**Kick-off: radio-controlled jet boat**

We run model-boat sessions on park lakes and holiday sites. Guests break the boats that we buy, and spares are slow to come. We will therefore build our own radio-controlled jet boat, with no open propeller for fingers or weed to find. Our workshop needs 30 a year.

**Size and mass**
- The boat belongs to our 300 class, so the hull is 300 mm long.
- Complete with its aerial, it fits a transport case compartment of 380 x 130 x 85 mm.
- It weighs no more than 400 g ready to run, as it will hit legs and pontoons.

**Power**
- It runs on 7.4 V. Our chargers have a male XT30 lead and a three-pin JST XH balance socket.
- The lake owners allow motors rated up to 60 W.
- One charge lasts 45 minutes at full throttle.

**On the water**
- It planes, and it turns round between pontoons 3 m apart.
- It works in fresh water on days of up to 30 °C, along weedy, stony banks. Gravel of 4 mm and up stays out of the pump.
- One hole in the hull must not sink it.
- It works with our 2.4 GHz handsets. The motor stops if the signal is lost or the pump jams.

**Service**
- Whatever wears or gets knocked can be changed at the lakeside with small hand tools.

**Shop and suppliers**
We have a lathe, a mill, a sheet-metal and welding corner, a router, a laminating bench, an electronics bench, and filament and resin printers that build up to 200 mm high. Local firms cast, mould, laser-cut, bend and plate for us, and we buy standard parts from model and industrial dealers.

# The design

**How much pump 60 W really allows**

I start with the motor, because the lake owners cap it and a shut hull cools it badly. An 1806 outrunner rated 8 A at 7.4 V is a 59 W motor. At 2,300 rpm per volt it gives 4.15 mN·m an ampere. It can't hold 8 A for long in still air, so I size the pump for about 3 A, or 22 W.

The impeller is 18 mm across with three blades of 18 mm pitch, in an 18.8 mm bore round a 10 mm hub. At 15,000 rpm and a fifth of slip it moves 250 x 18 x 0.8 = 3,600 mm/s through 199 mm², which is 0.7 l/s. The 13.4 mm outlet speeds that up to 5 m/s, for 0.7 x 5 = 3.5 N of thrust at a standstill. The boat weighs about 3.2 N, so planing looks likely.

A coarser pitch of 27 mm is tempting. At the same speed the power grows with the cube of the pitch, to 22 x 1.5³ = 74 W, which is over the limit and would cook the motor. The fine pitch also saves me a cooling-water circuit. I estimate the motor at about 59 °C on a 30 °C day. The controller's lasting current limit is set to 3.5 A in case the impeller fouls.

**One straight line from motor to jet**

The shaft is 2 mm stainless rod, 100 mm long, in two brass bushes with grease between them as the seal. A flexible slit coupling joins it to the motor, so the motor's bearings and the bushes don't fight. The impeller pushes the shaft forward. An E-clip on the motor's shaft passes that thrust to the bearing in the motor's base.

With a level shaft the motor's bell would clear the floor by 13.5 - 11.5 - 1.5 = 0.5 mm, and any bilge water would reach it. I tilt the whole drive up 2 degrees toward the bow, which gives nearly 5 mm. The motor mount slides onto a round pilot on the hull that also houses the dry bush, so the motor finds the shaft line by itself. The mount is ASA, because PLA would soften against a 59 °C motor.

**Steering**

A rudder behind the jet would add drag all the time and stand out to be knocked. I swing the nozzle instead, on two M1.6 screws 15 mm behind the transom. A 2 g servo with an 8 mm horn turning 42 degrees moves the pushrod 8 x sin 42° = 5.35 mm each way. On an 11 mm tiller that swings the nozzle 26 degrees.

The side force is then 3.5 x sin 26° = 1.5 N. Even if all of it acted at the exit, 17 mm from the pivot, it would ask for 26 mN·m. At that end of travel the servo's rated 20 mN·m becomes 20/(8 cos 42°) = 3.4 N in the rod and about 46 mN·m at the nozzle, before friction. The rod slides straight through a greased brass tube in the transom, and short slots at horn and tiller take up the arcs. The tube is a push fit and stands 3 mm proud, so that pliers can draw it out when it is worn; glued in and nearly flush, it would need the workshop.

**A hull that is also the pump casing**

A laminated shell would be tough, but it needs moulds, and the duct, shaft tunnel and cradles would still have to be made apart and bonded in line. At 30 a year I print the hull in PLA, with all of these grown into it. A 300 mm hull doesn't fit a 200 mm printer, so the seam lies 186 mm ahead of the transom. With its 12 mm spigot the stern section stands 198 mm high. It prints on its transom without supports: the intake roof leans only 32 degrees from the upright there, and the grease port's boss has a ramp. Pilot holes and close seats are drilled afterwards.

The bow slips over the spigot and is bonded. A thin bulkhead on the spigot's end makes two rooms. I estimate 175 cm³ of air in the bow, against 125 cm³ of lift missing when the stern floods.

The bottom has a V of 20 degrees and a flat pad 24 mm wide along the keel aft, where the intake grate sits flush. Its three bars are 2 mm wide and 8 mm deep, with 3 mm slots. The hull backs the grate at both ends of a 33 mm span, so a bar bears 4 x 35 x 21.3 / 33 = 90 N in its middle at 35 MPa. It is printed flat in PETG, so that the bars bend before they break. It hooks in at the tail and takes two screws at the head.

**Batteries, leads and the hatch**

Two protected 18650 cells of 3,100 mAh make the 7.4 V pack. End to end with the motor they won't go: a 69 mm cell ahead of the bell would reach 205 mm from the transom, past the bulkhead at 198 mm. So they lie beside the shaft, one on each side, and keep the centre of mass about 100 mm ahead of the transom.

The controller and the receiver are tied on top of the cells with releasable ties. The XT30 pair is the switch. It snaps into clips on the servo's carrier together with a 10 A fuse and the balance plug, above the bilge and inside the hatch opening. Their leads are at least 60 mm long, so each can be worked above the hatch.

The opening is 126 x 48 mm. The canopy squeezes a 2 mm foam cord by a third, and its four M2 screws stand outside the seal. The cord is pushed into a groove of its own width; in a wider one it would have to be glued.

**Assembly and service**

Inserts and pushrod tubes go in first. The shaft then carries both bushes into their seats, with epoxy on the outsides only, so they set in line. Bulkhead, bow and aerial are bonded next, and nothing after that is bonded to the hull. The seal is pushed into its groove. Motor and mount, servo and carrier, stator, nozzle, trim tabs, grate and pack follow, all on screws, ties or clips.

To change an impeller I release the clamp on the pushrod, take off nozzle and stator, loosen one coupling screw through the window in the mount, and draw the shaft out astern. It goes back with fresh grease in the tunnel and sealant under the stator.

**Check against the brief**

- Hull 300 mm: met.
- Case compartment of 380 x 130 x 85 mm: met. The boat is 332 x 110 x 72.5 mm over nozzle, sheer and canopy; the aerial ends lower, at about 69 mm.
- 400 g: to be weighed. I estimate about 330 g, but with its thick parts printed solid the boat could pass 400 g, so their infill must be fixed before release.
- 7.4 V and charger plugs: met, with 2 x 3.7 V, a female XT30 and a three-pin XH plug.
- 60 W: met, 7.4 x 8 = 59 W.
- 45 minutes: 3.1 Ah / 3.5 A = 53 minutes at the current limit. To be tested, as the pump's current is calculated.
- Planing, and turning within 3 m: to be tested.
- 4 mm gravel: met, with 3 mm slots. Weed: to be tested.
- 30 °C days: to be tested, as the motor's temperature is an estimate.
- One hole: to be tested by flooding each room.
- 2.4 GHz handsets: the receiver is of that band; pairing is to be tested.
- Stop on lost signal or jam: provided by receiver and controller, to be tested on each boat.
- No open propeller: met, the impeller turns inside the hull between 3 mm slots and the stator's vanes.
- 30 a year: not shown; the hours per boat have to be worked out.
- Lakeside repair: missed in part. Impeller, stator, steering, grate, tabs, the cell pack and the motor with its controller come out with small keys, the pushrod's tubes with pliers and the hatch seal by hand. The shaft bushes, the aerial and the bow are bonded, and single cells and the motor's leads are soldered; these need the workshop. The bow must be screwed to its spigot over a seal, and bushes and aerial held by screws or push fits instead of glue. How the bushes then stay in line, and how the aerial holds in a 1.5 mm deck, has to be worked out.

Some weak spots stay open. There is no reverse, and no steering without throttle; I have yet to ask those who run the sessions whether that will do. Dropped on a stone from more than about 10 mm, the boat may bend a grate bar, so the bars must become spring steel, still to be sized. PLA softens near 55 °C, so the boats mustn't stay in a closed van in the sun until their PLA parts are changed to ASA, and even then only without their cells.

The gravest would be a motor that depended on its current limit alone. If that is set wrong, a fouled pump can overheat the motor beside the lithium cells, and the 10 A fuse won't stop 8 A. So a thermal cut-out is glued to the motor's base, where the mount's plate is cut away to starboard, and breaks the lead from the battery plug to the controller. It trips at 77 °C, give or take 5. That is above the 66 °C that the motor reaches on its proper limit. At worst it leaves 3 °C to the 85 °C that the ASA mount bears, and heat from the windings may use that up after a trip; if the bench shows so, the mount needs a plastic that bears more. The cells warm by up to 20 °C when the motor warms by 36 °C, so at 82 °C they would reach 30 + 52 x 20 / 36 = 59 °C. That is too near the 60 °C that such cells bear for an estimate to clear them: I must learn from the maker when their own protection trips, or add a cooler cut-out on the pack. Their PLA cradles soften from about 55 °C, so they need ASA too; until then, after a trip cradles and shaft line must be checked before the boat sails again.

The radio goes dead with the motor, and the boat drifts. The cut-out closes again when cool, but the controller starts only from zero throttle. How far the windings run ahead of the base is to be tested on the bench, with the limit raised on purpose, before any boat sails.

**Glued wear parts**

In the model that follows, bow, shaft bushes and aerial are still glued. They hold up only the series of 30, not the trials.

design.py (build123d, millimetres) builds the pieces and their assembly, and ends with product, the parts list, where each made piece names the folder of its shop programs. Its other words: bodies: what moves as one, the first standing still; joins: how the copies of a body hold; joints: a tree, each at 0 in the pose drawn; flexible: thin and springy; loops: pins that close a linkage; cables: drawn only; order: each copy with the way it comes from, and how far; show: about six seconds of the product at work; along: threaded on before the wire is fixed; in_place: wound, tied or threaded where it sits; yearly: how many are made in a year; spec: the ratings, loads, sizes and flows of such a product; drives: what moves each axis; balances: it walks, flies, swims or balances. Part 1 of 2:

FILE: design.py
"""A printed planing hull with one waterjet and a steering nozzle.

x points aft with the transom at 0, y to starboard, z up from the keel.
The shaft rises toward the bow: pump bore, bed, motor and servo are sized along it and placed by DRIVE.
"""
import functools
import math

from build123d import *


# ---------------------------------------------------------------- hull
HULL_LENGTH = 300
WALL = 1.5
TRANSOM_T = 2
SEAM_X = -186
SPIGOT_LENGTH, SPIGOT_TAPER = 12, 3
COLLAR_LENGTH, COLLAR_RAMP = 2, 8  # the thick wall behind the seam
GLUE_GAP = 0.25
SHEER_Z = 35
# x, keel z, chine y, chine z, sheer y, knuckle y, knuckle z, ridge z
LINES = [
    (-HULL_LENGTH, 33.5, 1.5, 34, 2.5, 1.5, 36, 36.5),
    (-294, 29, 9, 31.5, 13, 8, 38, 39.5),
    (-280, 22, 18.5, 27, 25.5, 16.5, 41.5, 44),
    (-255, 13.5, 29, 22.5, 38.5, 26, 45.5, 49.5),
    (-220, 6, 37.5, 18, 48, 33.5, 48, 54),
    (SEAM_X, 1, 42, 15.5, 52.5, 37.5, 48.5, 56.3),
    (-140, -3, 45, 13.5, 54.7, 41, 47.5, 57),
    (-70, -4.5, 45.5, 12.5, 54.7, 43.5, 44, 54.3),
    (0, -4.5, 44.5, 12, 53.5, 45, 39.5, 49),
]
RIDGE_ROUND = 0.1  # share of the deck's width that the ridge's arc takes
BOW_ROOM_X = -288
BULKHEAD_T, BULKHEAD_RIM_W, BULKHEAD_RIM_H = 1, 1.2, 2
FRAMES, CLEAR = 20, 60  # sections of the loft; a distance that clears the hull
KEEL_Z, CHINE_Y, CHINE_Z = LINES[-1][1:4]
DEADRISE = math.degrees(math.atan2(CHINE_Z - KEEL_Z, CHINE_Y))

# ---------------------------------------------------------------- hatch and canopy
FLOOR_Z, FLOOR_T = 43, 3
# edge of the recess floor from its point aft: x, y, and how far the wall leans in x and y for each mm that it rises
RECESS = [(-166, 0, -0.95, 0), (-156, 18.5, -0.65, 0.4), (-144, 28.5, -0.4, 0.7), (-126, 32.5, 0, 0.75),
          (-56, 33.5, 0, 0.9), (-38, 28.5, 0.5, 0.95), (-27, 16.5, 0.95, 0.55), (-22.5, 0, 0.95, 0)]
HATCH_FRONT, HATCH_REAR = -125, -55  # where the straight sides end
SEAL_HALF, SEAL_NOSE, SEAL_TAIL = 26.2, 33, 27  # middle line of the seal
CORD_D, GROOVE_W, GROOVE_DEPTH = 2, 2, 1.35  # the foam cord is pushed in without glue, and squeezed by a third
RIM_W, RIM_H = 1.1, 0.8
CANOPY_SCREWS = [(x, side * y) for x, y in ((-143, 26), (-36.5, 24)) for side in (-1, 1)]
CANOPY_PLAN = [(-177, 0), (-165, 18), (-148, 30.5), (-126, 35.5), (-56, 34.5), (-38, 30), (-23.5, 17.5), (-16.5, 0)]
CANOPY_PROUD, CANOPY_PLAY = 0.8, 0.5  # its edge above the deck, and its gap over the recess wall
# x, height of the cockpit hump above the deck's line, and its half width
HUMP = [(-180, 0, 30), (-162, 0.5, 30), (-146, 2, 32), (-134, 4.5, 34), (-123, 8.5, 36), (-111, 13.5, 36), (-97, 16, 36),
        (-80, 15.5, 36), (-60, 12.5, 35), (-40, 6.5, 31), (-26, 2.5, 24), (-14, 0, 20)]
CROWN_HALF, CROWN_STEP = 36, 6
CANOPY_WALL = 1.6
CANOPY_SEAT = 3  # under the screw heads
CANOPY_CLEAR = 2.6  # ISO 273 coarse, as the screws lie far apart in two prints
AERIAL_AT, AERIAL_LEAN, AERIAL_RAKE = (-15, 2, 49.5), 36, 3
AERIAL_D, AERIAL_FOOT = 2, 6
AERIAL = [(1, 5), (1.4, 7), (1.4, 10), (1.8, 10), (1.8, 14), (1.6, 14), (1.6, 23), (1.2, 23.5), (0, 23.5)]  # radius, height

# ---------------------------------------------------------------- fasteners
M2, M2_PILOT, M2_CLEAR, M2_HEAD = 2, 1.6, 2.3, 4.3  # screws form their own thread in the pilot holes
M16, M16_PILOT, M16_CLEAR, M16_HEAD = 1.6, 1.3, 1.8, 3.4
SOCKET_HEADS = {M16: (3, 1.5), M2: (3.8, 1.5)}  # ISO 4762: head, key
PITCH = {M16: 0.35, M2: 0.4}
NUT_FLATS, NUT_T = 4, 1.6  # ISO 4032 M2
INSERT_D, INSERT_LENGTH, INSERT_HOLE = 3, 3, 4.6
GRUB_LENGTH, COUPLING_GRUB_LENGTH, GRUB_KEY = 4, 3, 0.9  # two diameters long in plastic
INSERT_BOSS, BOSS_FLOOR = (4.1, 1.5, 2.9), 1.2  # double cone round each insert of the hatch
JET_BOSS_D, TAB_BOSS_D, SLEEVE_BOSS_D, BOSS_END = 6, 5.6, 6.5, 3  # blind bosses inside the transom

# ---------------------------------------------------------------- waterjet
AXIS_Z = 13.5
RAKE = 2  # of the shaft, about the transom; it lifts the motor out of the bilge
IMPELLER_D, TIP_GAP = 18, 0.4
BORE_D = IMPELLER_D + 2 * TIP_GAP
BORE_LENGTH = 14
DUCT_HALF, DUCT_WALL = 9.1, 2.8
# x, roof z, floor z, squareness of roof and floor; the roof rises at 32 degrees
DUCT = [(-13, 23, 4.8, 2, 2), (-19, 22.8, 4.1, 2, 2.6), (-25, 21.6, 1.3, 2, 3.6), (-32, 18.9, -4, 2.2, 4),
        (-41, 13.8, -10, 2.6, 4), (-52, 7, -17, 3.2, 4), (-67, -2.3, -26, 4, 4)]
GRATE_FRONT, GRATE_REAR, GRATE_HALF, GRATE_T, GRATE_LAND = -73, -21.5, 11, 2, 0.6
GRATE_PLAY, GRATE_END_PLAY = 0.25, 0.45  # 0.3 square to the leaning ends
GRATE_HEAD_T, GRATE_HEAD_REAR = 4.5, -53  # its thick forward end
GRATE_MOUTH, GRATE_MOUTH_HALF, GRATE_RAMP = (-63, -27), 9, 32  # both ends of the mouth rise with the duct
GRATE_BARS, GRATE_BAR_W, GRATE_PITCH = 3, 2, 5
GRATE_BAR = [(-54, GRATE_HEAD_T), (-47.5, 8), (-33, 8), (-24.5, 4)]  # x and depth along a bar's back
DUCT_LIP_X, DUCT_LIP_HALF = -23, 7  # the duct's floor ends bluntly behind the bars
GRATE_SCREWS, GRATE_SEAT, GRATE_THREAD = [(-66.5, side * 6) for side in (-1, 1)], 2.2, 7.5
SHAFT_D, SHAFT_LENGTH, SHAFT_FRONT = 2, 100, -103
FLAT_DEPTH, FLAT_LENGTH = 0.2, 4
BUSH_BORE = 2.03
HUB_BORE = 2.05
SHAFT_CHAMFER, BUSH_CHAMFER, BUSH_MOUTH, LEAD_IN = 0.3, 0.15, 0.1, 0.3
DRY_BUSH_D, DRY_BUSH_LENGTH = 5, 2.4
DRY_BUSH_X = -92
SMALL_BUSH_D, SMALL_BUSH_LENGTH = 3, 3
WET_BUSH_X = -19
SEAT_PLAY = 0.1  # for the epoxy, which sets while the shaft holds both bushes in line
DRILL_POINT = 118  # the floor of the dry bush's seat
TUNNEL_D, TUNNEL_BORE, STRUT_T = 5.6, 2.5, 1.6
STRUT_SWEEP, STRUT_HALF, STRUT_FOOT = 8, 11, 9  # the fin that carries the tunnel
GREASE_X, GREASE_TOP, GREASE_BOSS = -85, 23, 6
HUB_D, HUB_NOSE_D, IMPELLER_X = 10, 4.6, -1  # aft face
NOSE_GAP = 0.5  # the hub runs this far behind the wet bush, which its nose seats
HUB_LENGTH = IMPELLER_X - WET_BUSH_X - NOSE_GAP
BLADES, BLADE_PITCH, BLADE_LENGTH, BLADE_ARC, BLADE_LAND = 3, 18, 7, 27, 10  # a fine pitch keeps the motor cool; the last two are angles
HUB_DEPTH = SHAFT_FRONT + SHAFT_LENGTH - IMPELLER_X + HUB_LENGTH
IMPELLER_GRUB = 10.5  # from the aft face
COUPLING_D, COUPLING_LENGTH, COUPLING_X = 8, 14, -111
COUPLING_GRUBS = (2.3, 11.7)
COUPLING_SLITS, SLIT_W, SLIT_PITCH, SLIT_WEB, COUPLING_RELIEF = 4, 0.3, 1.2, 1.4, 3  # it takes 0.15 mm and 2 degrees of misalignment

FLANGE_D, FLANGE_T = 26.4, 2.3
LUG_CIRCLE, LUG_D, LUG_ANGLES = 16.5, 6.2, (0, 90, 180)
JET_THREAD = 7.5
LUG_BLEND, FLANGE_ROUND = 4, 0.7
PIVOT_X, BALL_R = 15, 9.6
STATOR_WAIST = [(9, 9.95), (5.5, 10.6), (3, 11.6)]  # distance from the transom, outer radius
STATOR_COVE_R = 12.4  # where the waist runs out into the flange
PASSAGE_WAIST = (7, 8.6)
OUTLET_D, OUTLET_X = 13.4, 19.5
VANES, VANE_T, VANE_TWIST = 5, 0.9, ((0, -18), (4, -7), (8, -1.5), (12.5, 0))  # distance and angle
VANE_CIRCLE, VANE_SPAN, VANE_TAPER = 5, 9.4, 7  # a vane narrows by 1 in 7
CONE_TAIL = (VANE_TWIST[-1][0], 1.6)  # where the stator's hub ends, and its radius there
SIDE_BOSS_AT, SIDE_BOSS_D, SIDE_BOSS_LENGTH, SIDE_BOSS_WEB = (-13, -7), 6, 7.5, 4  # closed, as the boat has no cooling water
SIDE_BOSS_FOOT, SIDE_BOSS_ROUND = 7.6, 0.8  # the flange runs on from the port lug round the boss
PAD_D, PAD_TOP, PAD_BOTTOM, PIVOT_PLAY = 4.4, 9.9, 8.3, 0.3  # pivot pads on the stator
PIVOT_BORE, PAD_FLAT = 1.65, 3.2
# distance behind the pivot, outer radius
NOZZLE = [(-2.4, 12.9), (2, 12.6), (6, 11.2), (9.5, 9.4), (13, 8.2), (17, 7.8)]
NOZZLE_WALL, MOUTH_RELIEF = 1, 7  # the mouth is cut back at its sides by this angle
PIVOT_SEAT_TOP, PIVOT_SEAT_BOTTOM = 13.4, 11.8
TILLER_Y, TILLER_W, TILLER_T, TILLER_TOP = 11, 4.4, 2.4, 12.7
TILLER_LENGTH, TILLER_SLOT, TILLER_ROUND = 11.6, 1.1, 0.6
PIVOT_BOSS_TOP_D, PIVOT_BOSS_BOTTOM_D, PIVOT_BOSS_BOTTOM = 5, 5.4, 13.1
PIVOT_BLEND = (5.2, 2.1, 2.6)  # the cone round the upper boss: radius at its foot and at its top, height

TAB_W, TAB_LENGTH, TAB_T, TAB_Y = 16.4, 22.5, 1.2, 26.8
TAB_FLANGE_T, TAB_FLANGE_H, TAB_SCREW_H, TAB_SCREW_PITCH, TAB_COVE = 1.6, 5.6, 3.4, 6.8, 7
TAB_SHOULDER, TAB_CORNER, TAB_COVE_TOP, TAB_ROOT_T = 6, 3, 4.4, 1.9
TAB_RIB, TAB_RIB_T, TAB_RIB_FLANK = [(TAB_FLANGE_T, 5.5), (12, 4.1), (22, 1.1)], 2.2, 30  # distance and height; crest; lean of the flanks
TAB_THREAD = 6

# ---------------------------------------------------------------- motor mount, carrier and steering
BED_FRONT, BED_HALF, BED_TOP = -88, 11.5, 16.5
PLINTH_FRONT, PLINTH_HALF, GUTTER_HALF = -112.5, 13, 3  # two rails, with a gutter for what seeps past the dry bush
PILOT_BORE, PILOT_PLAY = 9, 0.15  # the mount is centred on the housing of the dry bush
MOTOR_X, MOUNT_D, MOUNT_T, MOUNT_BORE, MOTOR_SCREW_HOLE = -118, 22, 3, 6, 2.1
BARREL_W, BARREL_H, BARREL_CHAMFER = 12.6, 12, 2  # round the coupling
WINDOW_X, WINDOW_LENGTH, WINDOW_W = -102, 17, 3.4  # for the key of the coupling's screws
PLINTH_TOP = AXIS_Z - BARREL_H / 2
MOUNT_SCREWS = [(-106, side * 8.6) for side in (-1, 1)]
DECK_T, DECK_FRONT, DECK_REAR, NOTCH_HALF, NOTCH_REAR = 2, BED_FRONT + 0.5, -42, 3.4, -75
POST_W, POST_H, POST_END = 5, 7.1, 2.7  # the servo's two posts
CARRIER_SCREWS = [(-82, -7.5), (-50, 6)]
MOTOR_D, MOTOR_LENGTH, MOTOR_SHAFT, MOTOR_SCREW_PITCH = 23, 18, 30, 16  # 1806 outrunner
MOTOR_BASE_T = 4
E_CLIP_D, E_CLIP_T, E_CLIP_GAP, E_CLIP_GROOVE, E_CLIP_PLAY = 4, 0.4, 1.28, 1.5, 0.05  # DIN 6799 1.5 on the motor's shaft
CUTOUT, CUTOUT_AT = (3, 4, 9), (MOTOR_X, 8.6, 10.8)  # thermal cut-out on the motor's base, low enough for the cell to pass
SERVO_LENGTH, SERVO_T, SERVO_HEIGHT, SERVO_CAP = 16, 8.2, 13.5, 2.5  # 2 g servo
SERVO_X, SERVO_Y, SERVO_Z = -59, 5, BED_TOP + DECK_T + SERVO_T / 2  # root of the spline
SERVO_HOLES = (-6.3, 14.3)  # from the output
SERVO_LUG_T, SERVO_LUG_DEPTH = 1.2, 6.5  # its seat lies this far under the root of the spline
SPLINE_D, SPLINE_TEETH, SPLINE_LENGTH, SPLINE_THREAD = 3.9, 15, 2.5, 4.7
HORN_R, HORN_T, HORN_LIFT, HORN_HUB_D, HORN_EYE_D, HORN_ARM_T, HORN_HOLE = 8, 3, 0.5, 6, 4.6, 1.6, 2.1  # the servo's own horn
ROD_D, ROD_Z, ROD_FRONT, ROD_BEND, ROD_HOOK, ROD_TAIL = 1, 27.8, -49.5, 1.5, 5.6, 5
SLEEVE_LENGTH, SLEEVE_D, SLEEVE_BORE, SLEEVE_PROUD, SLEEVE_GRIP = 10, 2, 1.1, 3, 0.05  # proud enough for pliers; its seat is drilled 2.95
CLAMP_LENGTH, CLAMP_W, CLAMP_PLATE_T, CLAMP_GRUBS = 18, 4.6, 2.6, (11, 15)
CLAMP_BORE, CLAMP_DEPTH, CLAMP_SLOT, CLAMP_OVERRUN, CLAMP_RIM, CLAMP_STEP = 1.1, 10, 3.05, 0.4, 1.6, 5
CLAMP_HEEL = (6, 7.5)  # where its underside drops, behind the horn's screw
SERVO_SWING = 42
ROD_TRAVEL = HORN_R * math.sin(math.radians(SERVO_SWING))
NOZZLE_SWING = math.degrees(math.atan(ROD_TRAVEL / TILLER_Y))  # 26 degrees each way; the linkage's play of 0.2 mm is 1 degree in all

# ---------------------------------------------------------------- cells and electronics
CELL_D, CELL_LENGTH, CELL_CAN = 18.6, 69, 67.8  # 18650 with its protection circuit under the sleeve
CELL_FRONT, CELL_Y, CELL_Z = -134.5, 23, 19.5  # port cell
CRADLE_D, CRADLE_T, CRADLE_HALF = 19, 1, 7.5
CRADLE_NOSE, CRADLE_TAIL, CELL_END_PLAY = 6, 2, 0.4
TIES_X, TIE_W, TIE_T = (-112, -94), 3.6, 1.2
TIE_CHANNEL_W, TIE_CHANNEL_H = 5, 2
BOARD_TILT = 25  # controller and receiver lean inboard on their cells
ESC_SIZE, ESC_X = (38, 17, 7), -103.5
RX_SIZE, RX_X = (32, 13, 7.5), -104
FOAM_PAD, FOAM_SQUEEZE = (26, 8, 1), 0.3  # stuck under each board; it presses on the cell and keeps the ties tight
BOARD_BASE = CELL_D / 2 + FOAM_PAD[2] - FOAM_SQUEEZE
SHRINK_T, BOARD_T, BOARD_CORNER = 0.3, 1.2, 2
CONTACT_GRIP = 0.04  # sprung contacts are drawn as a tight slot
SERVO_PLUG, SERVO_PLUG_DEPTH = (14, 7.8, 2.6), 8  # three pins at 2.54
XT30, XT30_NOSE, XT30_PLUG, XT30_PITCH = (10.2, 5.2, 9), 5, 11, 5
BALANCE_PLUG, BALANCE_RIB, BALANCE_PITCH = (4, 10, 7.8), (0.7, 0.8, 5.3), 2.5  # JST XH, three pins
FUSE, FUSE_BLADE, FUSE_PITCH = (10.9, 3.8, 8.8), (2.8, 0.8, 7.5), 8.1  # MINI blade fuse
FUSE_HOLDER, FUSE_LEAD = (16, 6.7, 9), 3
# The XT30 pair, the fuse holder and the balance plug snap into clips on the carrier: in the hatch's opening, above the bilge and clear of the linkage
CLIP_ARM, CLIP_T, CLIP_BARB, CLIP_LEAD = 14, 1.6, 0.4, 1.5  # an arm bends by 0.5% of strain; 6 to 12 N lift a part out
CLIP_PLAY, CLIP_SLIT, KERB_T, KERB_H = 0.1, 0.5, 1.2, 1.2
XT30_AT, XT30_GRIP = (-42.4, -4, 36), (-7.5, 2.5)  # middle of the seat, and where the arms stand along it
FUSE_AT, FUSE_GRIP, WING_HALF = (-55, -16.8, 23.5), (-4, 4), 7  # on a wing to port of the servo
BALANCE_AT, BALANCE_GRIP, BALANCE_KERB = (-75, 0, 30.5), (-2.4, 2.4), 3  # the seat caps its contacts
CORBEL_Z = 26  # the XT30's clip reaches out over the pump casing from here

UP, DOWN, ASTERN, AHEAD, STARBOARD, PORT = (0, 0, 1), (0, 0, -1), (1, 0, 0), (-1, 0, 0), (0, 1, 0), (0, -1, 0)
UPRIGHT = (Align.CENTER, Align.CENTER, Align.MIN)
DRIVE = Pos(0, 0, AXIS_Z) * Rot(0, RAKE, 0) * Pos(0, 0, -AXIS_Z)
SHAFT_AFT, SHAFT_AHEAD, BED_UP, BED_DOWN = [tuple(Vector(way).rotate(Axis.Y, RAKE)) for way in (ASTERN, AHEAD, UP, DOWN)]


def raked(x, y, z):
    """Where a point that is sized along the shaft lies in the hull."""
    return tuple((DRIVE * Pos(x, y, z)).position)


def span(x0, x1, y0, y1, z0, z1, mode=Mode.ADD):
    """A block between the given faces."""
    with Locations((x0, y0, z0)):
        Box(x1 - x0, y1 - y0, z1 - z0, align=Align.MIN, mode=mode)


def pin(start, way, d, length, mode=Mode.ADD):
    """A round boss or hole from start along way."""
    with Locations(Plane(start, z_dir=way)):
        Cylinder(d / 2, length, align=UPRIGHT, mode=mode)


def seat(mouth, way, d, depth, lead=LEAD_IN):
    """A hole with a lead-in at its mouth."""
    pin(mouth, way, d, depth, Mode.SUBTRACT)
    with Locations(Plane(mouth, z_dir=way)):
        Cone(d / 2 + lead, d / 2 - lead, 2 * lead, align=UPRIGHT, mode=Mode.SUBTRACT)


def station(x):
    """The hull's offsets at x, on fair curves through LINES."""
    knots = [math.sqrt(row[0] + HULL_LENGTH + 1) for row in LINES]
    u = math.sqrt(x + HULL_LENGTH + 1)
    k = min(max(sum(knot <= u for knot in knots) - 1, 0), len(knots) - 2)
    steps = [b - a for a, b in zip(knots, knots[1:])]
    t, offsets = (u - knots[k]) / steps[k], []
    for column in list(zip(*LINES))[1:]:
        rates = [(b - a) / h for a, b, h in zip(column, column[1:], steps)]
        slopes = [(p * j + q * h) / (h + j) for p, q, h, j in zip(rates, rates[1:], steps, steps[1:])]
        slopes = [2 * rates[0] - slopes[0], *slopes, 2 * rates[-1] - slopes[-1] if rates[-1] else 0]
        offsets.append((1 + 2 * t) * (1 - t) ** 2 * column[k] + t * t * (3 - 2 * t) * column[k + 1]
                       + t * (1 - t) * steps[k] * ((1 - t) * slopes[k] - t * slopes[k + 1]))
    keel, chine_y, chine_z, sheer_y, knuckle_y, knuckle_z, ridge = offsets
    return [Vector(0, keel), Vector(chine_y, chine_z), Vector(sheer_y, SHEER_Z), Vector(knuckle_y, knuckle_z), Vector(0, ridge)]


def frame(x, inset):
    """The hull's section at x, moved in by inset square to the skin."""
    corners, behind, panels = station(x), station(x + 0.5), []
    for a, b, c, d in zip(corners, corners[1:], behind, behind[1:]):
        way = (b - a).normalized()
        out = Vector(way.Y, -way.X)
        flare = out.dot(c + d - a - b)
        panels.append((out, out.dot(a) - inset * math.hypot(1, flare)))
    middle, points = (Vector(-1, 0), 0), []
    for (m, p), (n, q) in zip([middle, *panels], [*panels, middle]):
        det = m.X * n.Y - m.Y * n.X
        points.append(Vector((p * n.Y - q * m.Y) / det, (q * m.X - p * n.X) / det))
    side = [*points[:4], points[4] + (points[3] - points[4]) * RIDGE_ROUND]
    other = [Vector(-p.X, p.Y) for p in side[:0:-1]]
    with BuildSketch(Plane.YZ.offset(x)) as section:
        with BuildLine():
            Polyline(*other, *side)
            TangentArc(side[-1], other[0], tangent=side[-1] - side[-2])
        make_face()
    return section.sketch


@functools.cache
def skin(inset=0.0):
    """The whole hull as one solid, with the flat planing pad along its keel."""
    first = BOW_ROOM_X if inset else -HULL_LENGTH
    places = [first * (1 - (k / FRAMES) ** 1.6) for k in range(FRAMES + 1)]
    with BuildPart() as body:
        loft([frame(x, inset) for x in places])
        split(bisect_by=Plane.XY.offset(inset), keep=Keep.TOP)
    return body.part


def boat_plan(points, z):
    """An outline with a pointed front, straight sides and a round tail, from eight points on its starboard half."""
    along = Vector(points[4]) - Vector(points[3])
    with BuildSketch(Plane.XY.offset(z)) as plan:
        with BuildLine():
            nose = Spline(*points[:4])
            Spline(*points[:4], tangents=(nose % 0, along), mode=Mode.REPLACE)
            Line(points[3], points[4])
            Spline(*points[4:], tangents=(along, (0, -1)))
            mirror(about=Plane.XZ)
        make_face()
    return plan.sketch


def recess(floor, lift=0.0):
    """The splayed recess in the deck from floor upward, with its wall raised by lift."""
    with BuildPart() as body:
        loft([boat_plan([(x + dx * (z - FLOOR_Z - lift), y + dy * (z - FLOOR_Z - lift)) for x, y, dx, dy in RECESS], z)
              for z in (floor, FLOOR_Z + 30)], ruled=True)
    return body.part


def oval(grow, z):
    """The hatch's oval, grow outside the middle line of the seal."""
    half = SEAL_HALF + grow
    with BuildSketch(Plane.XY.offset(z)) as plan:
        with BuildLine():
            EllipticalCenterArc((HATCH_FRONT, 0), SEAL_NOSE + grow, half, start_angle=90, arc_size=180)
            Line((HATCH_FRONT, -half), (HATCH_REAR, -half))
            EllipticalCenterArc((HATCH_REAR, 0), SEAL_TAIL + grow, half, start_angle=-90, arc_size=180)
            Line((HATCH_REAR, half), (HATCH_FRONT, half))
        make_face()
    return plan.sketch


def duct():
    """The intake from the keel up to the pump bore."""
    sections = []
    for x, roof, floor, above, below in DUCT:
        middle, points = roof - DUCT_HALF, []
        for k in range(24):
            c, s = math.cos(k * math.pi / 12), math.sin(k * math.pi / 12)
            high, power = (roof - middle, above) if s > 0 else (middle - floor, below)
            reach = (abs(c) ** power + abs(s) ** power) ** (-1 / power)
            points.append((DUCT_HALF * c * reach, middle + high * s * reach))
        with BuildSketch(Plane.YZ.offset(x)) as section:
            with BuildLine():
                add(Edge.make_spline([Vector(p) for p in points[18:] + points[:18]], periodic=True, parameters=list(range(25))))
            make_face()
        sections.append(section.sketch)
    with BuildPart() as body:
        loft(sections)
    return body.part


def grate_side(grow):
    """The grate seen from the side. Both ends lean aft at 45 degrees, so that its tail hooks over a lip of the hull."""
    front, rear, step = GRATE_FRONT - grow, GRATE_REAR + grow, GRATE_HEAD_REAR + grow
    with BuildSketch(Plane.XZ) as side:
        Polygon((front, 0), (rear, 0), (rear, GRATE_LAND), (rear + GRATE_T - GRATE_LAND, GRATE_T), (step + GRATE_HEAD_T - GRATE_T, GRATE_T),
                (step, GRATE_HEAD_T), (front + GRATE_HEAD_T, GRATE_HEAD_T), align=None)
    return side.sketch


def on_bottom(x, side, y):
    """A place on the V of the bottom near the transom."""
    return Pos(x, side * y, KEEL_Z + y * math.tan(math.radians(DEADRISE))) * Rot(side * DEADRISE, 0, 0)


BED_INSERTS = [(x, y, BED_TOP) for x, y in CARRIER_SCREWS] + [(x, y, PLINTH_TOP) for x, y in MOUNT_SCREWS]
INSERTS = [Pos(x, y, FLOOR_Z) for x, y in CANOPY_SCREWS] + [DRIVE * Pos(mouth) for mouth in BED_INSERTS]
SERVO_AT = Vector(raked(SERVO_X, SERVO_Y, SERVO_Z))
JET_SCREWS = [(LUG_CIRCLE * math.cos(math.radians(a)), AXIS_Z + LUG_CIRCLE * math.sin(math.radians(a))) for a in LUG_ANGLES]
TAB_SCREWS = [tuple((on_bottom(0, side, TAB_Y) * Pos(0, k * TAB_SCREW_PITCH / 2, TAB_SCREW_H)).position)[1:] for side in (-1, 1) for k in (-1, 1)]
AERIAL_TURN = Rot(-AERIAL_LEAN, -AERIAL_RAKE, 0)
AERIAL_PLACE = Pos(*AERIAL_AT) * AERIAL_TURN


def cradle(side):
    """The trough that a cell lies in, with a stop at each end and a channel under it for each tie."""
    head, bay = CELL_FRONT - CELL_END_PLAY, CELL_CAN + 2 * CELL_END_PLAY
    front, rear, top = head - CRADLE_NOSE, head + bay + CRADLE_TAIL, CELL_Z - CELL_D / 4
    with BuildPart() as trough:
        with BuildSketch(Plane.XZ.offset(-side * CELL_Y)):
            Polygon((front, 0), (rear + top, 0), (rear, top), (front, top), align=None)
        extrude(amount=CRADLE_HALF, both=True)
        start = (head, side * CELL_Y, CELL_Z + (CRADLE_D - CELL_D) / 2)
        pin(start, ASTERN, CRADLE_D, bay, Mode.SUBTRACT)
        with Locations(Plane(start, z_dir=AHEAD)):
            ramp = CRADLE_NOSE - CRADLE_T
            Cone(CRADLE_D / 2, CRADLE_D / 2 - ramp, ramp, align=UPRIGHT, mode=Mode.SUBTRACT)
        for x in TIES_X:
            with BuildSketch(Plane.YZ.offset(x)):
                with Locations((side * CELL_Y, CELL_Z)):
                    Circle(CELL_D / 2 + CRADLE_T + TIE_CHANNEL_H)
                    Circle(CELL_D / 2 + CRADLE_T, mode=Mode.SUBTRACT)
            extrude(amount=TIE_CHANNEL_W / 2, both=True, mode=Mode.SUBTRACT)
    return trough.part


def pump_bed():
    """All that stands on the floor along the shaft: pump casing, duct wall, shaft tunnel, pilot and plinth"""
    casing, below = BORE_D / 2 + DUCT_WALL, -AXIS_Z
    with BuildPart() as bed:
        pin((DRY_BUSH_X, 0, AXIS_Z), ASTERN, PILOT_BORE - PILOT_PLAY, BED_FRONT - DRY_BUSH_X)
        chamfer(bed.edges().filter_by(GeomType.CIRCLE).sort_by(Axis.X)[0], LEAD_IN)
        span(BED_FRONT, 0, -BED_HALF, BED_HALF, below, BED_TOP)
        span(PLINTH_FRONT, 0, -PLINTH_HALF, PLINTH_HALF, below, PLINTH_TOP)
        span(PLINTH_FRONT, BED_FRONT, -GUTTER_HALF, GUTTER_HALF, below, PLINTH_TOP, Mode.SUBTRACT)
        pin((0, 0, AXIS_Z), AHEAD, 2 * casing, -DECK_REAR - 0.5)
        # boss of the grease port, ramped toward the stern for the printer
        with BuildSketch(Plane.XZ):
            crest = GREASE_X + GREASE_BOSS / 2
            Polygon((BED_FRONT, BED_TOP), (crest + GREASE_TOP - BED_TOP, BED_TOP), (crest, GREASE_TOP), (BED_FRONT, GREASE_TOP), align=None)
        extrude(amount=GREASE_BOSS / 2, both=True)
    return bed.part


def bilge():
    """The dry room inside the stern section."""
    collar = 2 * WALL + GLUE_GAP
    with BuildPart() as room:
        loft([frame(SEAM_X - SPIGOT_LENGTH - 1, collar), frame(SEAM_X + COLLAR_LENGTH, collar),
              frame(SEAM_X + COLLAR_LENGTH + COLLAR_RAMP, -2), frame(-TRANSOM_T, -20)], ruled=True)
        add(skin(WALL), mode=Mode.INTERSECT)
        add(recess(FLOOR_Z - FLOOR_T, -FLOOR_T), mode=Mode.SUBTRACT)
        add(DRIVE * pump_bed(), mode=Mode.SUBTRACT)
        add([cradle(-1), cradle(1)], mode=Mode.SUBTRACT)
        waist = FLOOR_Z - INSERT_HOLE - BOSS_FLOOR + INSERT_BOSS[2]
        with Locations(*[Plane((x, y, waist), z_dir=way) for x, y in CANOPY_SCREWS for way in (UP, DOWN)]):
            Cone(*INSERT_BOSS, align=UPRIGHT, mode=Mode.SUBTRACT)
        for y, z in JET_SCREWS:
            pin((0, y, z), AHEAD, JET_BOSS_D, JET_THREAD + BOSS_END, Mode.SUBTRACT)
        for y, z in TAB_SCREWS:
            pin((0, y, z), AHEAD, TAB_BOSS_D, TAB_THREAD + BOSS_END, Mode.SUBTRACT)
        pin((0, TILLER_Y, ROD_Z), AHEAD, SLEEVE_BOSS_D, SLEEVE_LENGTH + 1, Mode.SUBTRACT)
    return room.part


def water_way():
    """Intake and pump bore, less the shaft tunnel and the strut that carries it"""
    with BuildPart() as water:
        add(duct())
        pin(raked(1, 0, AXIS_Z), SHAFT_AHEAD, BORE_D, BORE_LENGTH + 1)
        with Locations(Plane((0, 0, AXIS_Z), z_dir=AHEAD)):
            Cone(BORE_D / 2 + LEAD_IN, BORE_D / 2 - LEAD_IN, 2 * LEAD_IN, align=UPRIGHT)
        pin(raked(WET_BUSH_X, 0, AXIS_Z), SHAFT_AHEAD, TUNNEL_D, WET_BUSH_X - DUCT[-1][0], Mode.SUBTRACT)
        # the tunnel's end is a wedge, which grows out of the strut at 45 degrees on the printer
        with BuildSketch(Plane(DRIVE * Pos(0, 0, AXIS_Z))):
            with Locations(*[(WET_BUSH_X, side * (STRUT_T + TUNNEL_D) / 2) for side in (-1, 1)]):
                RegularPolygon(TUNNEL_D / 2, 4)
        extrude(amount=TUNNEL_D / 2 + LEAD_IN, both=True)
        with BuildSketch(Plane(DRIVE * Plane.XZ.location)):
            root, heel = STRUT_HALF - STRUT_SWEEP, STRUT_SWEEP - STRUT_FOOT
            with Locations((WET_BUSH_X, AXIS_Z)):
                Polygon((0, -root), (STRUT_SWEEP, -STRUT_HALF), (heel, -STRUT_HALF), (heel - STRUT_FOOT / 2, 0), (DUCT[-2][0] - WET_BUSH_X, 0),
                        (DUCT[-2][0] - WET_BUSH_X, STRUT_HALF), (STRUT_SWEEP, STRUT_HALF), (0, root), align=None)
        extrude(amount=STRUT_T / 2, both=True, mode=Mode.SUBTRACT)
    return water.part


def make_stern():
    with BuildPart() as stern:
        add(skin(WALL + GLUE_GAP))
        span(SEAM_X - SPIGOT_LENGTH, SEAM_X + 1, -CLEAR, CLEAR, -1, CLEAR, Mode.INTERSECT)
        loft([frame(SEAM_X - SPIGOT_LENGTH, WALL + GLUE_GAP + LEAD_IN), frame(SEAM_X - SPIGOT_LENGTH + SPIGOT_TAPER, WALL - LEAD_IN),
              frame(SEAM_X + COLLAR_LENGTH, 0)], ruled=True, mode=Mode.INTERSECT)
        add(skin().split(Plane.YZ.offset(SEAM_X), Keep.TOP))
        add(bilge(), mode=Mode.SUBTRACT)
        # hatch: recess, raised rim, opening, groove for the seal, holes for the inserts
        add(recess(FLOOR_Z), mode=Mode.SUBTRACT)
        extrude(oval(-GROOVE_W / 2, FLOOR_Z), amount=RIM_H)
        extrude(oval(-GROOVE_W / 2 - RIM_W, FLOOR_Z - FLOOR_T - 1), amount=FLOOR_T + 3, mode=Mode.SUBTRACT)
        extrude(oval(GROOVE_W / 2, FLOOR_Z) - oval(-GROOVE_W / 2, FLOOR_Z), amount=GROOVE_DEPTH, dir=(0, 0, -1), mode=Mode.SUBTRACT)
        with Locations(*INSERTS):
            seat((0, 0, 0), DOWN, INSERT_D, INSERT_HOLE)
        with Locations(AERIAL_PLACE):
            Cylinder((AERIAL_D + SEAT_PLAY) / 2, 2 * AERIAL_FOOT, mode=Mode.SUBTRACT)
        # waterjet: intake, rebate and blind threads for the grate, tunnel with its two seats and the grease port
        add(water_way(), mode=Mode.SUBTRACT)
        extrude(grate_side(GRATE_END_PLAY), amount=GRATE_HALF + GRATE_PLAY, both=True, mode=Mode.SUBTRACT)
        span(GRATE_BAR[-2][0], DUCT_LIP_X, -DUCT_LIP_HALF, DUCT_LIP_HALF, 0, GRATE_HEAD_T, Mode.SUBTRACT)
        for x, y in GRATE_SCREWS:
            pin((x, y, GRATE_HEAD_T), UP, M2_PILOT, GRATE_THREAD, Mode.SUBTRACT)
        with Locations(DRIVE):
            pin((DRY_BUSH_X, 0, AXIS_Z), ASTERN, TUNNEL_BORE, WET_BUSH_X - DRY_BUSH_X, Mode.SUBTRACT)
            dry = DRY_BUSH_D + SEAT_PLAY
            seat((DRY_BUSH_X, 0, AXIS_Z), ASTERN, dry, DRY_BUSH_LENGTH)
            with Locations(Plane((DRY_BUSH_X + DRY_BUSH_LENGTH, 0, AXIS_Z), z_dir=ASTERN)):
                Cone(dry / 2, 0, dry / 2 / math.tan(math.radians(DRILL_POINT / 2)), align=UPRIGHT, mode=Mode.SUBTRACT)
            seat((WET_BUSH_X, 0, AXIS_Z), AHEAD, SMALL_BUSH_D + SEAT_PLAY, SMALL_BUSH_LENGTH)
            pin((GREASE_X, 0, AXIS_Z), UP, M2_PILOT, GREASE_TOP - AXIS_Z, Mode.SUBTRACT)
        # transom: threads for the stator and the tabs, seat for the pushrod's tube
        for y, z in JET_SCREWS:
            pin((0, y, z), AHEAD, M2_PILOT, JET_THREAD, Mode.SUBTRACT)
        for y, z in TAB_SCREWS:
            pin((0, y, z), AHEAD, M2_PILOT, TAB_THREAD, Mode.SUBTRACT)
        seat((0, TILLER_Y, ROD_Z), AHEAD, SMALL_BUSH_D - SLEEVE_GRIP, SLEEVE_LENGTH - SLEEVE_PROUD)
        pin((0, TILLER_Y, ROD_Z), AHEAD, ROD_D + 0.5, SLEEVE_LENGTH + 1, Mode.SUBTRACT)
    return stern.part


def make_bow():
    with BuildPart() as bow:
        add(skin())
        split(bisect_by=Plane.YZ.offset(SEAM_X), keep=Keep.BOTTOM)
        add(skin(WALL), mode=Mode.SUBTRACT)
    return bow.part


def make_bulkhead():
    """A lid on the spigot, centred by a rim. It parts the hull into two rooms, of which either floats the boat with the other flooded"""
    end, bore = SEAM_X - SPIGOT_LENGTH, 2 * (WALL + GLUE_GAP)
    with BuildPart() as bulkhead:
        extrude(frame(end, bore) - frame(end, bore + BULKHEAD_RIM_W), amount=BULKHEAD_RIM_H, dir=ASTERN)
        chamfer(bulkhead.faces().sort_by(Axis.X)[-1].outer_wire().edges(), LEAD_IN)
        extrude(frame(end - BULKHEAD_T, WALL + GLUE_GAP), amount=BULKHEAD_T, dir=ASTERN)
    return bulkhead.part


def crown(drop):
    """The canopy's domed top over a flat base, lowered by drop."""
    sections = []
    for x, hump, half in HUMP:
        knuckle, ridge = station(x)[3:]
        fall = (ridge.Y - knuckle.Y) / knuckle.X
        top = [(y, ridge.Y - fall * abs(y) + CANOPY_PROUD + hump * max(1 - (y / half) ** 2, 0) ** 2 - drop)
               for y in range(-CROWN_HALF, CROWN_HALF + 1, CROWN_STEP)]
        with BuildSketch(Plane.YZ.offset(x)) as section:
            with BuildLine():
                add(Edge.make_spline([Vector(p) for p in top], parameters=[y for y, z in top]))
                Polyline(top[-1], (top[-1][0], FLOOR_Z - 5), (top[0][0], FLOOR_Z - 5), top[0])
            make_face()
        sections.append(section.sketch)
    with BuildPart() as body:
        loft(sections)
    return body.part


def make_canopy():
    with BuildPart() as hollow:
        extrude(oval(0.25 - GROOVE_W / 2, FLOOR_Z - 1), amount=40)
        add(crown(CANOPY_WALL), mode=Mode.INTERSECT)
    with BuildPart() as canopy:
        extrude(boat_plan(CANOPY_PLAN, FLOOR_Z - 1), amount=40, dir=(0, 0, 1))
        add(recess(FLOOR_Z, CANOPY_PLAY), mode=Mode.INTERSECT)
        add(crown(0), mode=Mode.INTERSECT)
        add(hollow.part, mode=Mode.SUBTRACT)
        for x, y in CANOPY_SCREWS:
            pin((x, y, FLOOR_Z), UP, CANOPY_CLEAR, CANOPY_SEAT, Mode.SUBTRACT)
            pin((x, y, FLOOR_Z + CANOPY_SEAT), UP, M2_HEAD, 15, Mode.SUBTRACT)
    return canopy.part


def make_stator():
    """Origin on the jet's axis at the transom."""
    with BuildPart() as stator:
        with BuildSketch(Plane.YZ) as flange:
            Circle(FLANGE_D / 2)
            for angle in LUG_ANGLES:
                with PolarLocations(LUG_CIRCLE / 2, 1, angle):
                    SlotCenterToCenter(LUG_CIRCLE, LUG_D)
            with Locations(SIDE_BOSS_AT):
                Circle(SIDE_BOSS_FOOT / 2)
            SlotArc(Edge.make_line(SIDE_BOSS_AT, (-LUG_CIRCLE, 0)), LUG_D)
            fillet([v for v in flange.vertices() if abs(Vector(v).length - FLANGE_D / 2) < 0.01], LUG_BLEND)
        extrude(amount=FLANGE_T)
        fillet(stator.edges().group_by(Axis.X)[-1], FLANGE_ROUND)
        tip = (OUTLET_X, math.sqrt(BALL_R ** 2 - (OUTLET_X - PIVOT_X) ** 2))
        with BuildSketch(Plane.XY):
            with BuildLine():
                Polyline((FLANGE_T, STATOR_COVE_R), (FLANGE_T, 0), (OUTLET_X, 0), tip)
                RadiusArc(tip, (PIVOT_X, BALL_R), -BALL_R)
                Spline((PIVOT_X, BALL_R), *STATOR_WAIST, (FLANGE_T, STATOR_COVE_R), tangents=((-1, 0), (-0.1, 1)))
            make_face()
        revolve(axis=Axis.X)
        with BuildPart() as boss:
            with BuildSketch(Plane.YZ):
                with Locations(SIDE_BOSS_AT):
                    Circle(SIDE_BOSS_D / 2)
                SlotCenterPoint(Vector(SIDE_BOSS_AT) / 2, SIDE_BOSS_AT, SIDE_BOSS_WEB)
            extrude(amount=SIDE_BOSS_LENGTH)
            fillet(boss.edges().group_by(Axis.X)[-1], SIDE_BOSS_ROUND)
        # pivot pads
        pin((PIVOT_X, 0, 0), UP, PAD_D, PAD_TOP)
        span(PIVOT_X - PAD_FLAT, OUTLET_X, -BALL_R, BALL_R, -BALL_R - 2, -PAD_BOTTOM, Mode.SUBTRACT)
        # converging passage, hub and guide vanes
        with BuildSketch(Plane.XY):
            with BuildLine():
                Spline((0, BORE_D / 2), PASSAGE_WAIST, (PIVOT_X - 1, OUTLET_D / 2), tangents=((1, 0), (1, 0)))
                Polyline((PIVOT_X - 1, OUTLET_D / 2), (OUTLET_X, OUTLET_D / 2), (OUTLET_X, 0), (0, 0), (0, BORE_D / 2))
            make_face()
        revolve(axis=Axis.X, mode=Mode.SUBTRACT)
        with BuildSketch(Plane.XY):
            with BuildLine():
                Polyline(CONE_TAIL, (CONE_TAIL[0], 0), (0, 0), (0, HUB_D / 2))
                TangentArc((0, HUB_D / 2), CONE_TAIL, tangent=(1, 0))
            make_face()
        revolve(axis=Axis.X)
        for k in range(VANES):
            for x, twist in VANE_TWIST:
                with BuildSketch(Plane.YZ.offset(x)):
                    with PolarLocations(VANE_CIRCLE, 1, 90 + k * 360 / VANES + twist):
                        Rectangle(VANE_SPAN - x / VANE_TAPER, VANE_T)
            loft()
        for y, z in JET_SCREWS:
            pin((0, y, z - AXIS_Z), ASTERN, M2_CLEAR, FLANGE_T, Mode.SUBTRACT)
            pin((FLANGE_T, y, z - AXIS_Z), ASTERN, M2_HEAD, SIDE_BOSS_LENGTH, Mode.SUBTRACT)
        pin((PIVOT_X, 0, -PAD_TOP), UP, PIVOT_BORE, 2 * PAD_TOP, Mode.SUBTRACT)
    return stator.part


def tiller_slot():
    """Middle and length of the slot in which the hook slides outward as the tiller swings."""
    slide = math.hypot(TILLER_Y, ROD_TRAVEL) - TILLER_Y
    return TILLER_Y + slide / 2, slide + 0.1 + TILLER_SLOT


def make_nozzle():
    """Origin where the pivot crosses the jet's axis."""
    mouth, inner = NOZZLE[0][0], [(x, r - NOZZLE_WALL) for x, r in NOZZLE]
    with BuildPart() as nozzle:
        with Locations((0, 0, PIVOT_SEAT_TOP - PIVOT_BLEND[2])):
            Cone(*PIVOT_BLEND, align=UPRIGHT)
        for profile, mode in ((NOZZLE, Mode.ADD), (inner, Mode.SUBTRACT)):
            with BuildSketch(Plane.XY):
                with BuildLine():
                    Spline(*profile, tangents=((1, 0), (1, 0)))
                    Polyline(profile[-1], (profile[-1][0], 0), (mouth, 0), profile[0])
                make_face()
            revolve(axis=Axis.X, mode=mode)
        split(bisect_by=Plane.YZ.offset(mouth), keep=Keep.TOP)
        wide = NOZZLE[0][1] + NOZZLE_WALL
        back = wide * math.tan(math.radians(MOUTH_RELIEF))
        with BuildSketch(Plane.XY):
            with Locations((mouth - 0.2, 0)):
                Polygon((-1, -wide), (back, -wide), (0, 0), (back, wide), (-1, wide), align=None)
        extrude(amount=wide, both=True, mode=Mode.SUBTRACT)
        with BuildPart() as tiller:
            with BuildSketch(Plane.XY.offset(TILLER_TOP)):
                with Locations((0, TILLER_LENGTH / 2)):
                    SlotCenterToCenter(TILLER_LENGTH, TILLER_W, rotation=90)
            extrude(amount=-TILLER_T)
            fillet(tiller.edges().group_by(Axis.Z)[-1], TILLER_ROUND)
        pin((0, 0, PAD_TOP + PIVOT_PLAY), UP, PIVOT_BOSS_TOP_D, TILLER_TOP - PAD_TOP - PIVOT_PLAY)
        pin((0, 0, -PAD_BOTTOM - PIVOT_PLAY), DOWN, PIVOT_BOSS_BOTTOM_D, PIVOT_BOSS_BOTTOM - PAD_BOTTOM - PIVOT_PLAY)
        pin((0, 0, -PIVOT_SEAT_BOTTOM), DOWN, M16_HEAD, 3, Mode.SUBTRACT)
        pin((0, 0, -PIVOT_SEAT_TOP), UP, M16_PILOT, 2 * PIVOT_SEAT_TOP, Mode.SUBTRACT)
        middle, length = tiller_slot()
        with BuildSketch(Plane.XY.offset(TILLER_TOP)):
            with Locations((0, middle)):
                SlotOverall(length, TILLER_SLOT, rotation=90)
        extrude(amount=-TILLER_T, mode=Mode.SUBTRACT)
    return nozzle.part

def make_impeller():
    """Origin on the aft face, z aft"""
    with BuildPart() as impeller:
        with BuildSketch(Plane.XZ):
            with BuildLine():
                nose, shoulder = (HUB_NOSE_D / 2, -HUB_LENGTH), (HUB_D / 2, -IMPELLER_GRUB - M2)
                Polyline(nose, (0, -HUB_LENGTH), (0, 0), (HUB_D / 2, 0), shoulder)
                TangentArc(shoulder, nose, tangent=(0, -1))
            make_face()
        revolve(axis=Axis.Z)
        with BuildSketch(mode=Mode.PRIVATE) as blade:
            with BuildLine():
                tip = CenterArc((0, 0), IMPELLER_D / 2, 0, BLADE_ARC)
                root = CenterArc((0, 0), HUB_D / 2 - 0.5, -BLADE_ARC / 4, 1.5 * BLADE_ARC)
                Line(tip @ 0, root @ 0)
                Line(tip @ 1, root @ 1)
            make_face()
        wrap = 360 * BLADE_LENGTH / BLADE_PITCH
        with BuildPart(mode=Mode.PRIVATE) as twisted:
            add(Solid.extrude_linear_with_rotation(blade.face(), (0, 0, 0), (0, 0, -BLADE_LENGTH), -wrap))
            # a land on the trailing and the leading edge
            split(bisect_by=Plane.XZ.rotated((0, 0, BLADE_LAND)), keep=Keep.BOTTOM)
            split(bisect_by=Plane.XZ.rotated((0, 0, wrap + BLADE_ARC - BLADE_LAND)), keep=Keep.TOP)
        with PolarLocations(0, BLADES):
            add(twisted.part)
        seat((0, 0, -HUB_LENGTH), UP, HUB_BORE, HUB_DEPTH, BUSH_MOUTH)  # a small lead-in leaves the nose a face for the bush
        pin((0, -HUB_D, -IMPELLER_GRUB), STARBOARD, M2_PILOT, 2 * HUB_D, Mode.SUBTRACT)
    return impeller.part


def make_trim_tab():
    """Origin on the transom, in the middle of the underside."""
    with BuildPart() as tab:
        with BuildSketch(Plane.YZ) as front:
            Polygon((-TAB_W / 2, 0), (TAB_W / 2, 0), (TAB_W / 2, TAB_ROOT_T), (TAB_SHOULDER, TAB_FLANGE_H),
                    (-TAB_SHOULDER, TAB_FLANGE_H), (-TAB_W / 2, TAB_ROOT_T), align=None)
            fillet(front.vertices().group_by(Axis.Y)[-1], TAB_CORNER)
        extrude(amount=TAB_LENGTH)
        with BuildSketch(Plane.XZ):  # blade, cove and flange
            with BuildLine():
                blade = Line((TAB_LENGTH, TAB_T), (TAB_FLANGE_T + TAB_COVE, TAB_ROOT_T))
                cove = TangentArc(blade @ 1, (TAB_FLANGE_T, TAB_COVE_TOP), tangent=blade % 1)
                Polyline(cove @ 1, (TAB_FLANGE_T, TAB_FLANGE_H + 1), (TAB_LENGTH, TAB_FLANGE_H + 1), blade @ 0)
            make_face()
        extrude(amount=TAB_W, both=True, mode=Mode.SUBTRACT)
        for x, height in TAB_RIB:
            foot = TAB_RIB_T / 2 + (height - TAB_T / 2) * math.tan(math.radians(TAB_RIB_FLANK))
            with BuildSketch(Plane.YZ.offset(x)):
                Polygon((-foot, TAB_T / 2), (foot, TAB_T / 2), (TAB_RIB_T / 2, height), (-TAB_RIB_T / 2, height), align=None)
        loft()
        for y in (-TAB_SCREW_PITCH / 2, TAB_SCREW_PITCH / 2):
            pin((0, y, TAB_SCREW_H), ASTERN, M2_CLEAR, TAB_FLANGE_T, Mode.SUBTRACT)
            pin((TAB_FLANGE_T, y, TAB_SCREW_H), ASTERN, M2_HEAD, TAB_LENGTH, Mode.SUBTRACT)
    return tab.part


def make_grate():
    """Deep bars that keep weed and stones out of the intake. One bar bears 90 N at 35 MPa, and takes up 40 mJ before it yields"""
    (front, rear), run = GRATE_MOUTH, 1 / math.tan(math.radians(GRATE_RAMP))
    with BuildPart() as grate:
        extrude(grate_side(0), amount=GRATE_HALF, both=True)
        span(GRATE_FRONT + GRATE_LAND, GRATE_REAR + GRATE_T - 2 * GRATE_LAND, -CLEAR, CLEAR, -1, CLEAR, Mode.INTERSECT)
        with BuildSketch(Plane.XZ):
            rise = GRATE_HEAD_T - GRATE_LAND
            Polygon((front, 0), (rear, 0), (rear, GRATE_LAND), (rear + rise * run, GRATE_HEAD_T), (front + rise * run, GRATE_HEAD_T),
                    (front + rise * run, rise), align=None)
        extrude(amount=GRATE_MOUTH_HALF, both=True, mode=Mode.SUBTRACT)
        for k in range(GRATE_BARS):
            with BuildSketch(Plane.XZ.offset((k - (GRATE_BARS - 1) / 2) * GRATE_PITCH)):
                Polygon((front, GRATE_HEAD_T), (front, 0), (GRATE_BAR[-1][0], 0), *GRATE_BAR[::-1], align=None)
            extrude(amount=GRATE_BAR_W / 2, both=True)
        for x, y in GRATE_SCREWS:
            pin((x, y, 0), UP, M2_CLEAR, GRATE_HEAD_T, Mode.SUBTRACT)
            pin((x, y, 0), UP, M2_HEAD, GRATE_SEAT, Mode.SUBTRACT)
    return grate.part


def make_motor_mount():
    """A plate for the motor on a barrel that guards the coupling. Its bore slides onto the pilot up to the bed; its feet lie on the plinth."""
    with BuildPart() as mount:
        with BuildSketch(Plane.YZ.offset(MOTOR_X)) as section:
            with Locations((0, AXIS_Z)):
                Rectangle(BARREL_W, BARREL_H)
            chamfer(section.vertices().group_by(Axis.Y)[-1], BARREL_CHAMFER)
            with Locations((0, PLINTH_TOP + MOUNT_T / 2)):
                Rectangle(2 * BED_HALF, MOUNT_T)
        extrude(amount=BED_FRONT - MOTOR_X)
        pin((MOTOR_X, 0, AXIS_Z), ASTERN, MOUNT_D, MOUNT_T)
        # cut away to starboard, where the thermal cut-out lies on the motor's base
        span(MOTOR_X - 1, MOTOR_X + MOUNT_T + 1, BARREL_W / 2, MOUNT_D, PLINTH_TOP + MOUNT_T, AXIS_Z + MOUNT_D, Mode.SUBTRACT)
        seat((BED_FRONT, 0, AXIS_Z), AHEAD, PILOT_BORE, BED_FRONT - MOTOR_X - MOUNT_T)
        pin((MOTOR_X, 0, AXIS_Z), ASTERN, MOUNT_BORE, MOUNT_T, Mode.SUBTRACT)
        for side in (-1, 1):
            pin((MOTOR_X, 0, AXIS_Z + side * MOTOR_SCREW_PITCH / 2), ASTERN, MOTOR_SCREW_HOLE, MOUNT_T, Mode.SUBTRACT)
        # the window goes right through, and drains into the gutter
        with BuildSketch(Plane.XY.offset(PLINTH_TOP)):
            with Locations((WINDOW_X, 0)):
                SlotOverall(WINDOW_LENGTH, WINDOW_W)
        extrude(amount=BARREL_H, mode=Mode.SUBTRACT)
        for x, y in MOUNT_SCREWS:
            pin((x, y, PLINTH_TOP), UP, M2_CLEAR, MOUNT_T, Mode.SUBTRACT)
    return mount.part


def clip(size, grip, kerb, stand):
    """A seat with a kerb at each end, between two barbed arms, for a part that lies along x. Origin in the middle of the seat, stand above its foot"""
    end, half, top = size[0] / 2 + CLIP_PLAY, size[1] / 2 + CLIP_PLAY, size[2]
    tip, barb = end + KERB_T, CLIP_PLAY + CLIP_BARB
    with BuildPart() as body:
        with BuildSketch(Plane.XZ):  # the seat's ends grow out at 45 degrees for the printer
            Polygon((grip[0], -stand), (grip[1], -stand), (grip[1], grip[1] - tip - KERB_T), (tip, -KERB_T), (tip, kerb),
                    (-tip, kerb), (-tip, -KERB_T), (grip[0], -grip[0] - tip - KERB_T), align=None)
            Rectangle(2 * end, kerb, align=(Align.CENTER, Align.MIN), mode=Mode.SUBTRACT)
        extrude(amount=half - CLIP_SLIT, both=True)
        with BuildSketch(Plane.YZ.offset(grip[0])):
            Polygon((0, -stand), (half + CLIP_T, -stand), (half + CLIP_T, top + barb + CLIP_LEAD), (half + CLIP_BARB, top + barb + CLIP_LEAD),
                    (half - barb, top + barb), (half, top), (half, top - CLIP_ARM), (0, top - CLIP_ARM), align=None)
            mirror(about=Plane.YZ)
        extrude(amount=grip[1] - grip[0])
    return body.part


def make_carrier():
    """Carries the servo on the bed, and the plugs and the fuse in its clips; its notch finds the grease boss."""
    top, lug = BED_TOP + DECK_T, SERVO_Y - SERVO_LUG_DEPTH
    with BuildPart() as carrier:
        span(DECK_FRONT, DECK_REAR, -BED_HALF, BED_HALF, BED_TOP, top)
        span(DECK_FRONT, NOTCH_REAR, -NOTCH_HALF, NOTCH_HALF, BED_TOP, top, Mode.SUBTRACT)
        span(FUSE_AT[0] - WING_HALF, FUSE_AT[0] + WING_HALF, FUSE_AT[1] - FUSE_HOLDER[1] / 2 - CLIP_PLAY - CLIP_T, 0, BED_TOP, top)
        for x0, x1 in ((SERVO_HOLES[0] - POST_END, -SERVO_T / 2 - 0.1), (SERVO_LENGTH - SERVO_T / 2 + 0.3, DECK_REAR - SERVO_X)):
            span(SERVO_X + x0, SERVO_X + x1, lug - POST_W, lug, top, top + POST_H)
        add(Pos(FUSE_AT) * clip(FUSE_HOLDER, FUSE_GRIP, KERB_H, FUSE_AT[2] - BED_TOP))
        add(Pos(XT30_AT) * Rot(0, 0, 90) * clip((XT30[2] + XT30_PLUG, XT30[1], XT30[0]), XT30_GRIP, KERB_H, XT30_AT[2] - BED_TOP))
        add(Pos(BALANCE_AT) * Rot(0, 0, 90)
            * clip((BALANCE_PLUG[0] + BALANCE_RIB[0], *BALANCE_PLUG[1:]), BALANCE_GRIP, BALANCE_KERB, BALANCE_AT[2] - BED_TOP))
        # the clips lean out at 45 degrees over the grease boss and the pump casing
        with BuildSketch(Plane.XZ):
            reach = NOTCH_REAR - DECK_FRONT
            Polygon((DECK_FRONT, BED_TOP), (NOTCH_REAR, BED_TOP), (DECK_FRONT, BED_TOP + reach), align=None)
        extrude(amount=NOTCH_HALF, both=True, mode=Mode.SUBTRACT)
        with BuildSketch(Plane.XZ):
            Polygon((DECK_REAR, BED_TOP), (DECK_REAR + reach, BED_TOP), (DECK_REAR + reach, CORBEL_Z + reach), (DECK_REAR, CORBEL_Z), align=None)
        extrude(amount=CLEAR, both=True, mode=Mode.SUBTRACT)
        for x in SERVO_HOLES:
            pin((SERVO_X + x, lug, SERVO_Z), PORT, M2_PILOT, lug + BED_HALF, Mode.SUBTRACT)
        for x, y in CARRIER_SCREWS:
            pin((x, y, BED_TOP), UP, M2_CLEAR, DECK_T, Mode.SUBTRACT)
    return carrier.part


def clamp_slot():
    """Middle above the pushrod and length of the slot in which the horn's pin sinks as the servo swings."""
    sink = HORN_R * (1 - math.cos(math.radians(SERVO_SWING)))
    return SERVO_AT.Z + HORN_R - ROD_Z - sink / 2, sink + 2 * CLAMP_OVERRUN + CLAMP_SLOT


def make_rod_clamp():
    """Origin on the pushrod's axis, abreast of the horn's pin."""
    middle, length = clamp_slot()
    neck, bottom, top = middle - length / 2 - CLAMP_RIM, -CLAMP_BORE / 2 - CLAMP_RIM, ROD_D / 2 + GRUB_LENGTH
    with BuildPart() as clamp:
        with BuildSketch(Plane.XZ.offset(CLAMP_W / 2)):
            with Locations((0, middle)):
                SlotOverall(length + 2 * CLAMP_RIM, CLAMP_SLOT + 2 * CLAMP_RIM, rotation=90)
            Polygon((0, neck), (CLAMP_HEEL[0], neck), (CLAMP_HEEL[1], bottom), (CLAMP_LENGTH, bottom), (CLAMP_LENGTH, top), (0, top), align=None)
            with Locations((0, middle)):
                SlotOverall(length, CLAMP_SLOT, rotation=90, mode=Mode.SUBTRACT)
        extrude(amount=-CLAMP_W)
        span(-CLAMP_STEP, CLAMP_STEP, CLAMP_PLATE_T - CLAMP_W / 2, CLAMP_W, -CLAMP_LENGTH, CLAMP_LENGTH, Mode.SUBTRACT)
        seat((CLAMP_LENGTH, 0, 0), AHEAD, CLAMP_BORE, CLAMP_DEPTH)
        for x in CLAMP_GRUBS:
            pin((x, 0, -ROD_D / 2 - 0.05), UP, M2_PILOT, 2 * GRUB_LENGTH, Mode.SUBTRACT)
    return clamp.part


def make_pushrod():
    """Origin at the front end; a Z-bend holds it in the tiller."""
    length = PIVOT_X - ROD_FRONT
    with BuildPart() as rod:
        with BuildLine():
            FilletPolyline((0, 0, 0), (length, 0, 0), (length, 0, -ROD_HOOK), (length + ROD_TAIL, 0, -ROD_HOOK), radius=ROD_BEND)
        with BuildSketch(Plane.YZ):
            Circle(ROD_D / 2)
        sweep()
    return rod.part


SHAFT_FLATS = (COUPLING_X + COUPLING_GRUBS[1] - SHAFT_FRONT, IMPELLER_X - IMPELLER_GRUB - SHAFT_FRONT)


def make_shaft():
    """Origin at the front end, with a flat for the coupling and one for the impeller"""
    with BuildPart() as shaft:
        pin((0, 0, 0), ASTERN, SHAFT_D, SHAFT_LENGTH)
        chamfer(shaft.edges().filter_by(GeomType.CIRCLE), SHAFT_CHAMFER)
        for x in SHAFT_FLATS:
            span(x - FLAT_LENGTH / 2, x + FLAT_LENGTH / 2, -1, 1, SHAFT_D / 2 - FLAT_DEPTH, 2, Mode.SUBTRACT)
    return shaft.part


def tube(d, bore, length):
    """A brass bush; the end that goes in first is chamfered outside and inside."""
    with BuildPart() as ring:
        Cylinder(d / 2, length, align=UPRIGHT)
        chamfer(ring.edges().filter_by(GeomType.CIRCLE).sort_by(Axis.Z)[-1], BUSH_CHAMFER)
        with Locations((0, 0, length)):
            CounterSinkHole(bore / 2, bore / 2 + BUSH_MOUTH, counter_sink_angle=90)
    return ring.part


def make_dry_bush():
    return tube(DRY_BUSH_D, BUSH_BORE, DRY_BUSH_LENGTH)


def make_small_bush():
    return tube(SMALL_BUSH_D, BUSH_BORE, SMALL_BUSH_LENGTH)


def make_outer_sleeve():
    return tube(SMALL_BUSH_D, BUSH_BORE, SLEEVE_LENGTH)


def make_inner_sleeve():
    return tube(SLEEVE_D, SLEEVE_BORE, SLEEVE_LENGTH)


# ---------------------------------------------------------------- bought parts
def make_seal():
    """A ring of foam cord, before the canopy squeezes it."""
    with BuildPart() as seal:
        with BuildSketch(Plane.YZ.offset(HATCH_FRONT)):
            with Locations((SEAL_HALF, 0)):
                Circle(CORD_D / 2)
        sweep(path=oval(0, 0).wire())
    return seal.part
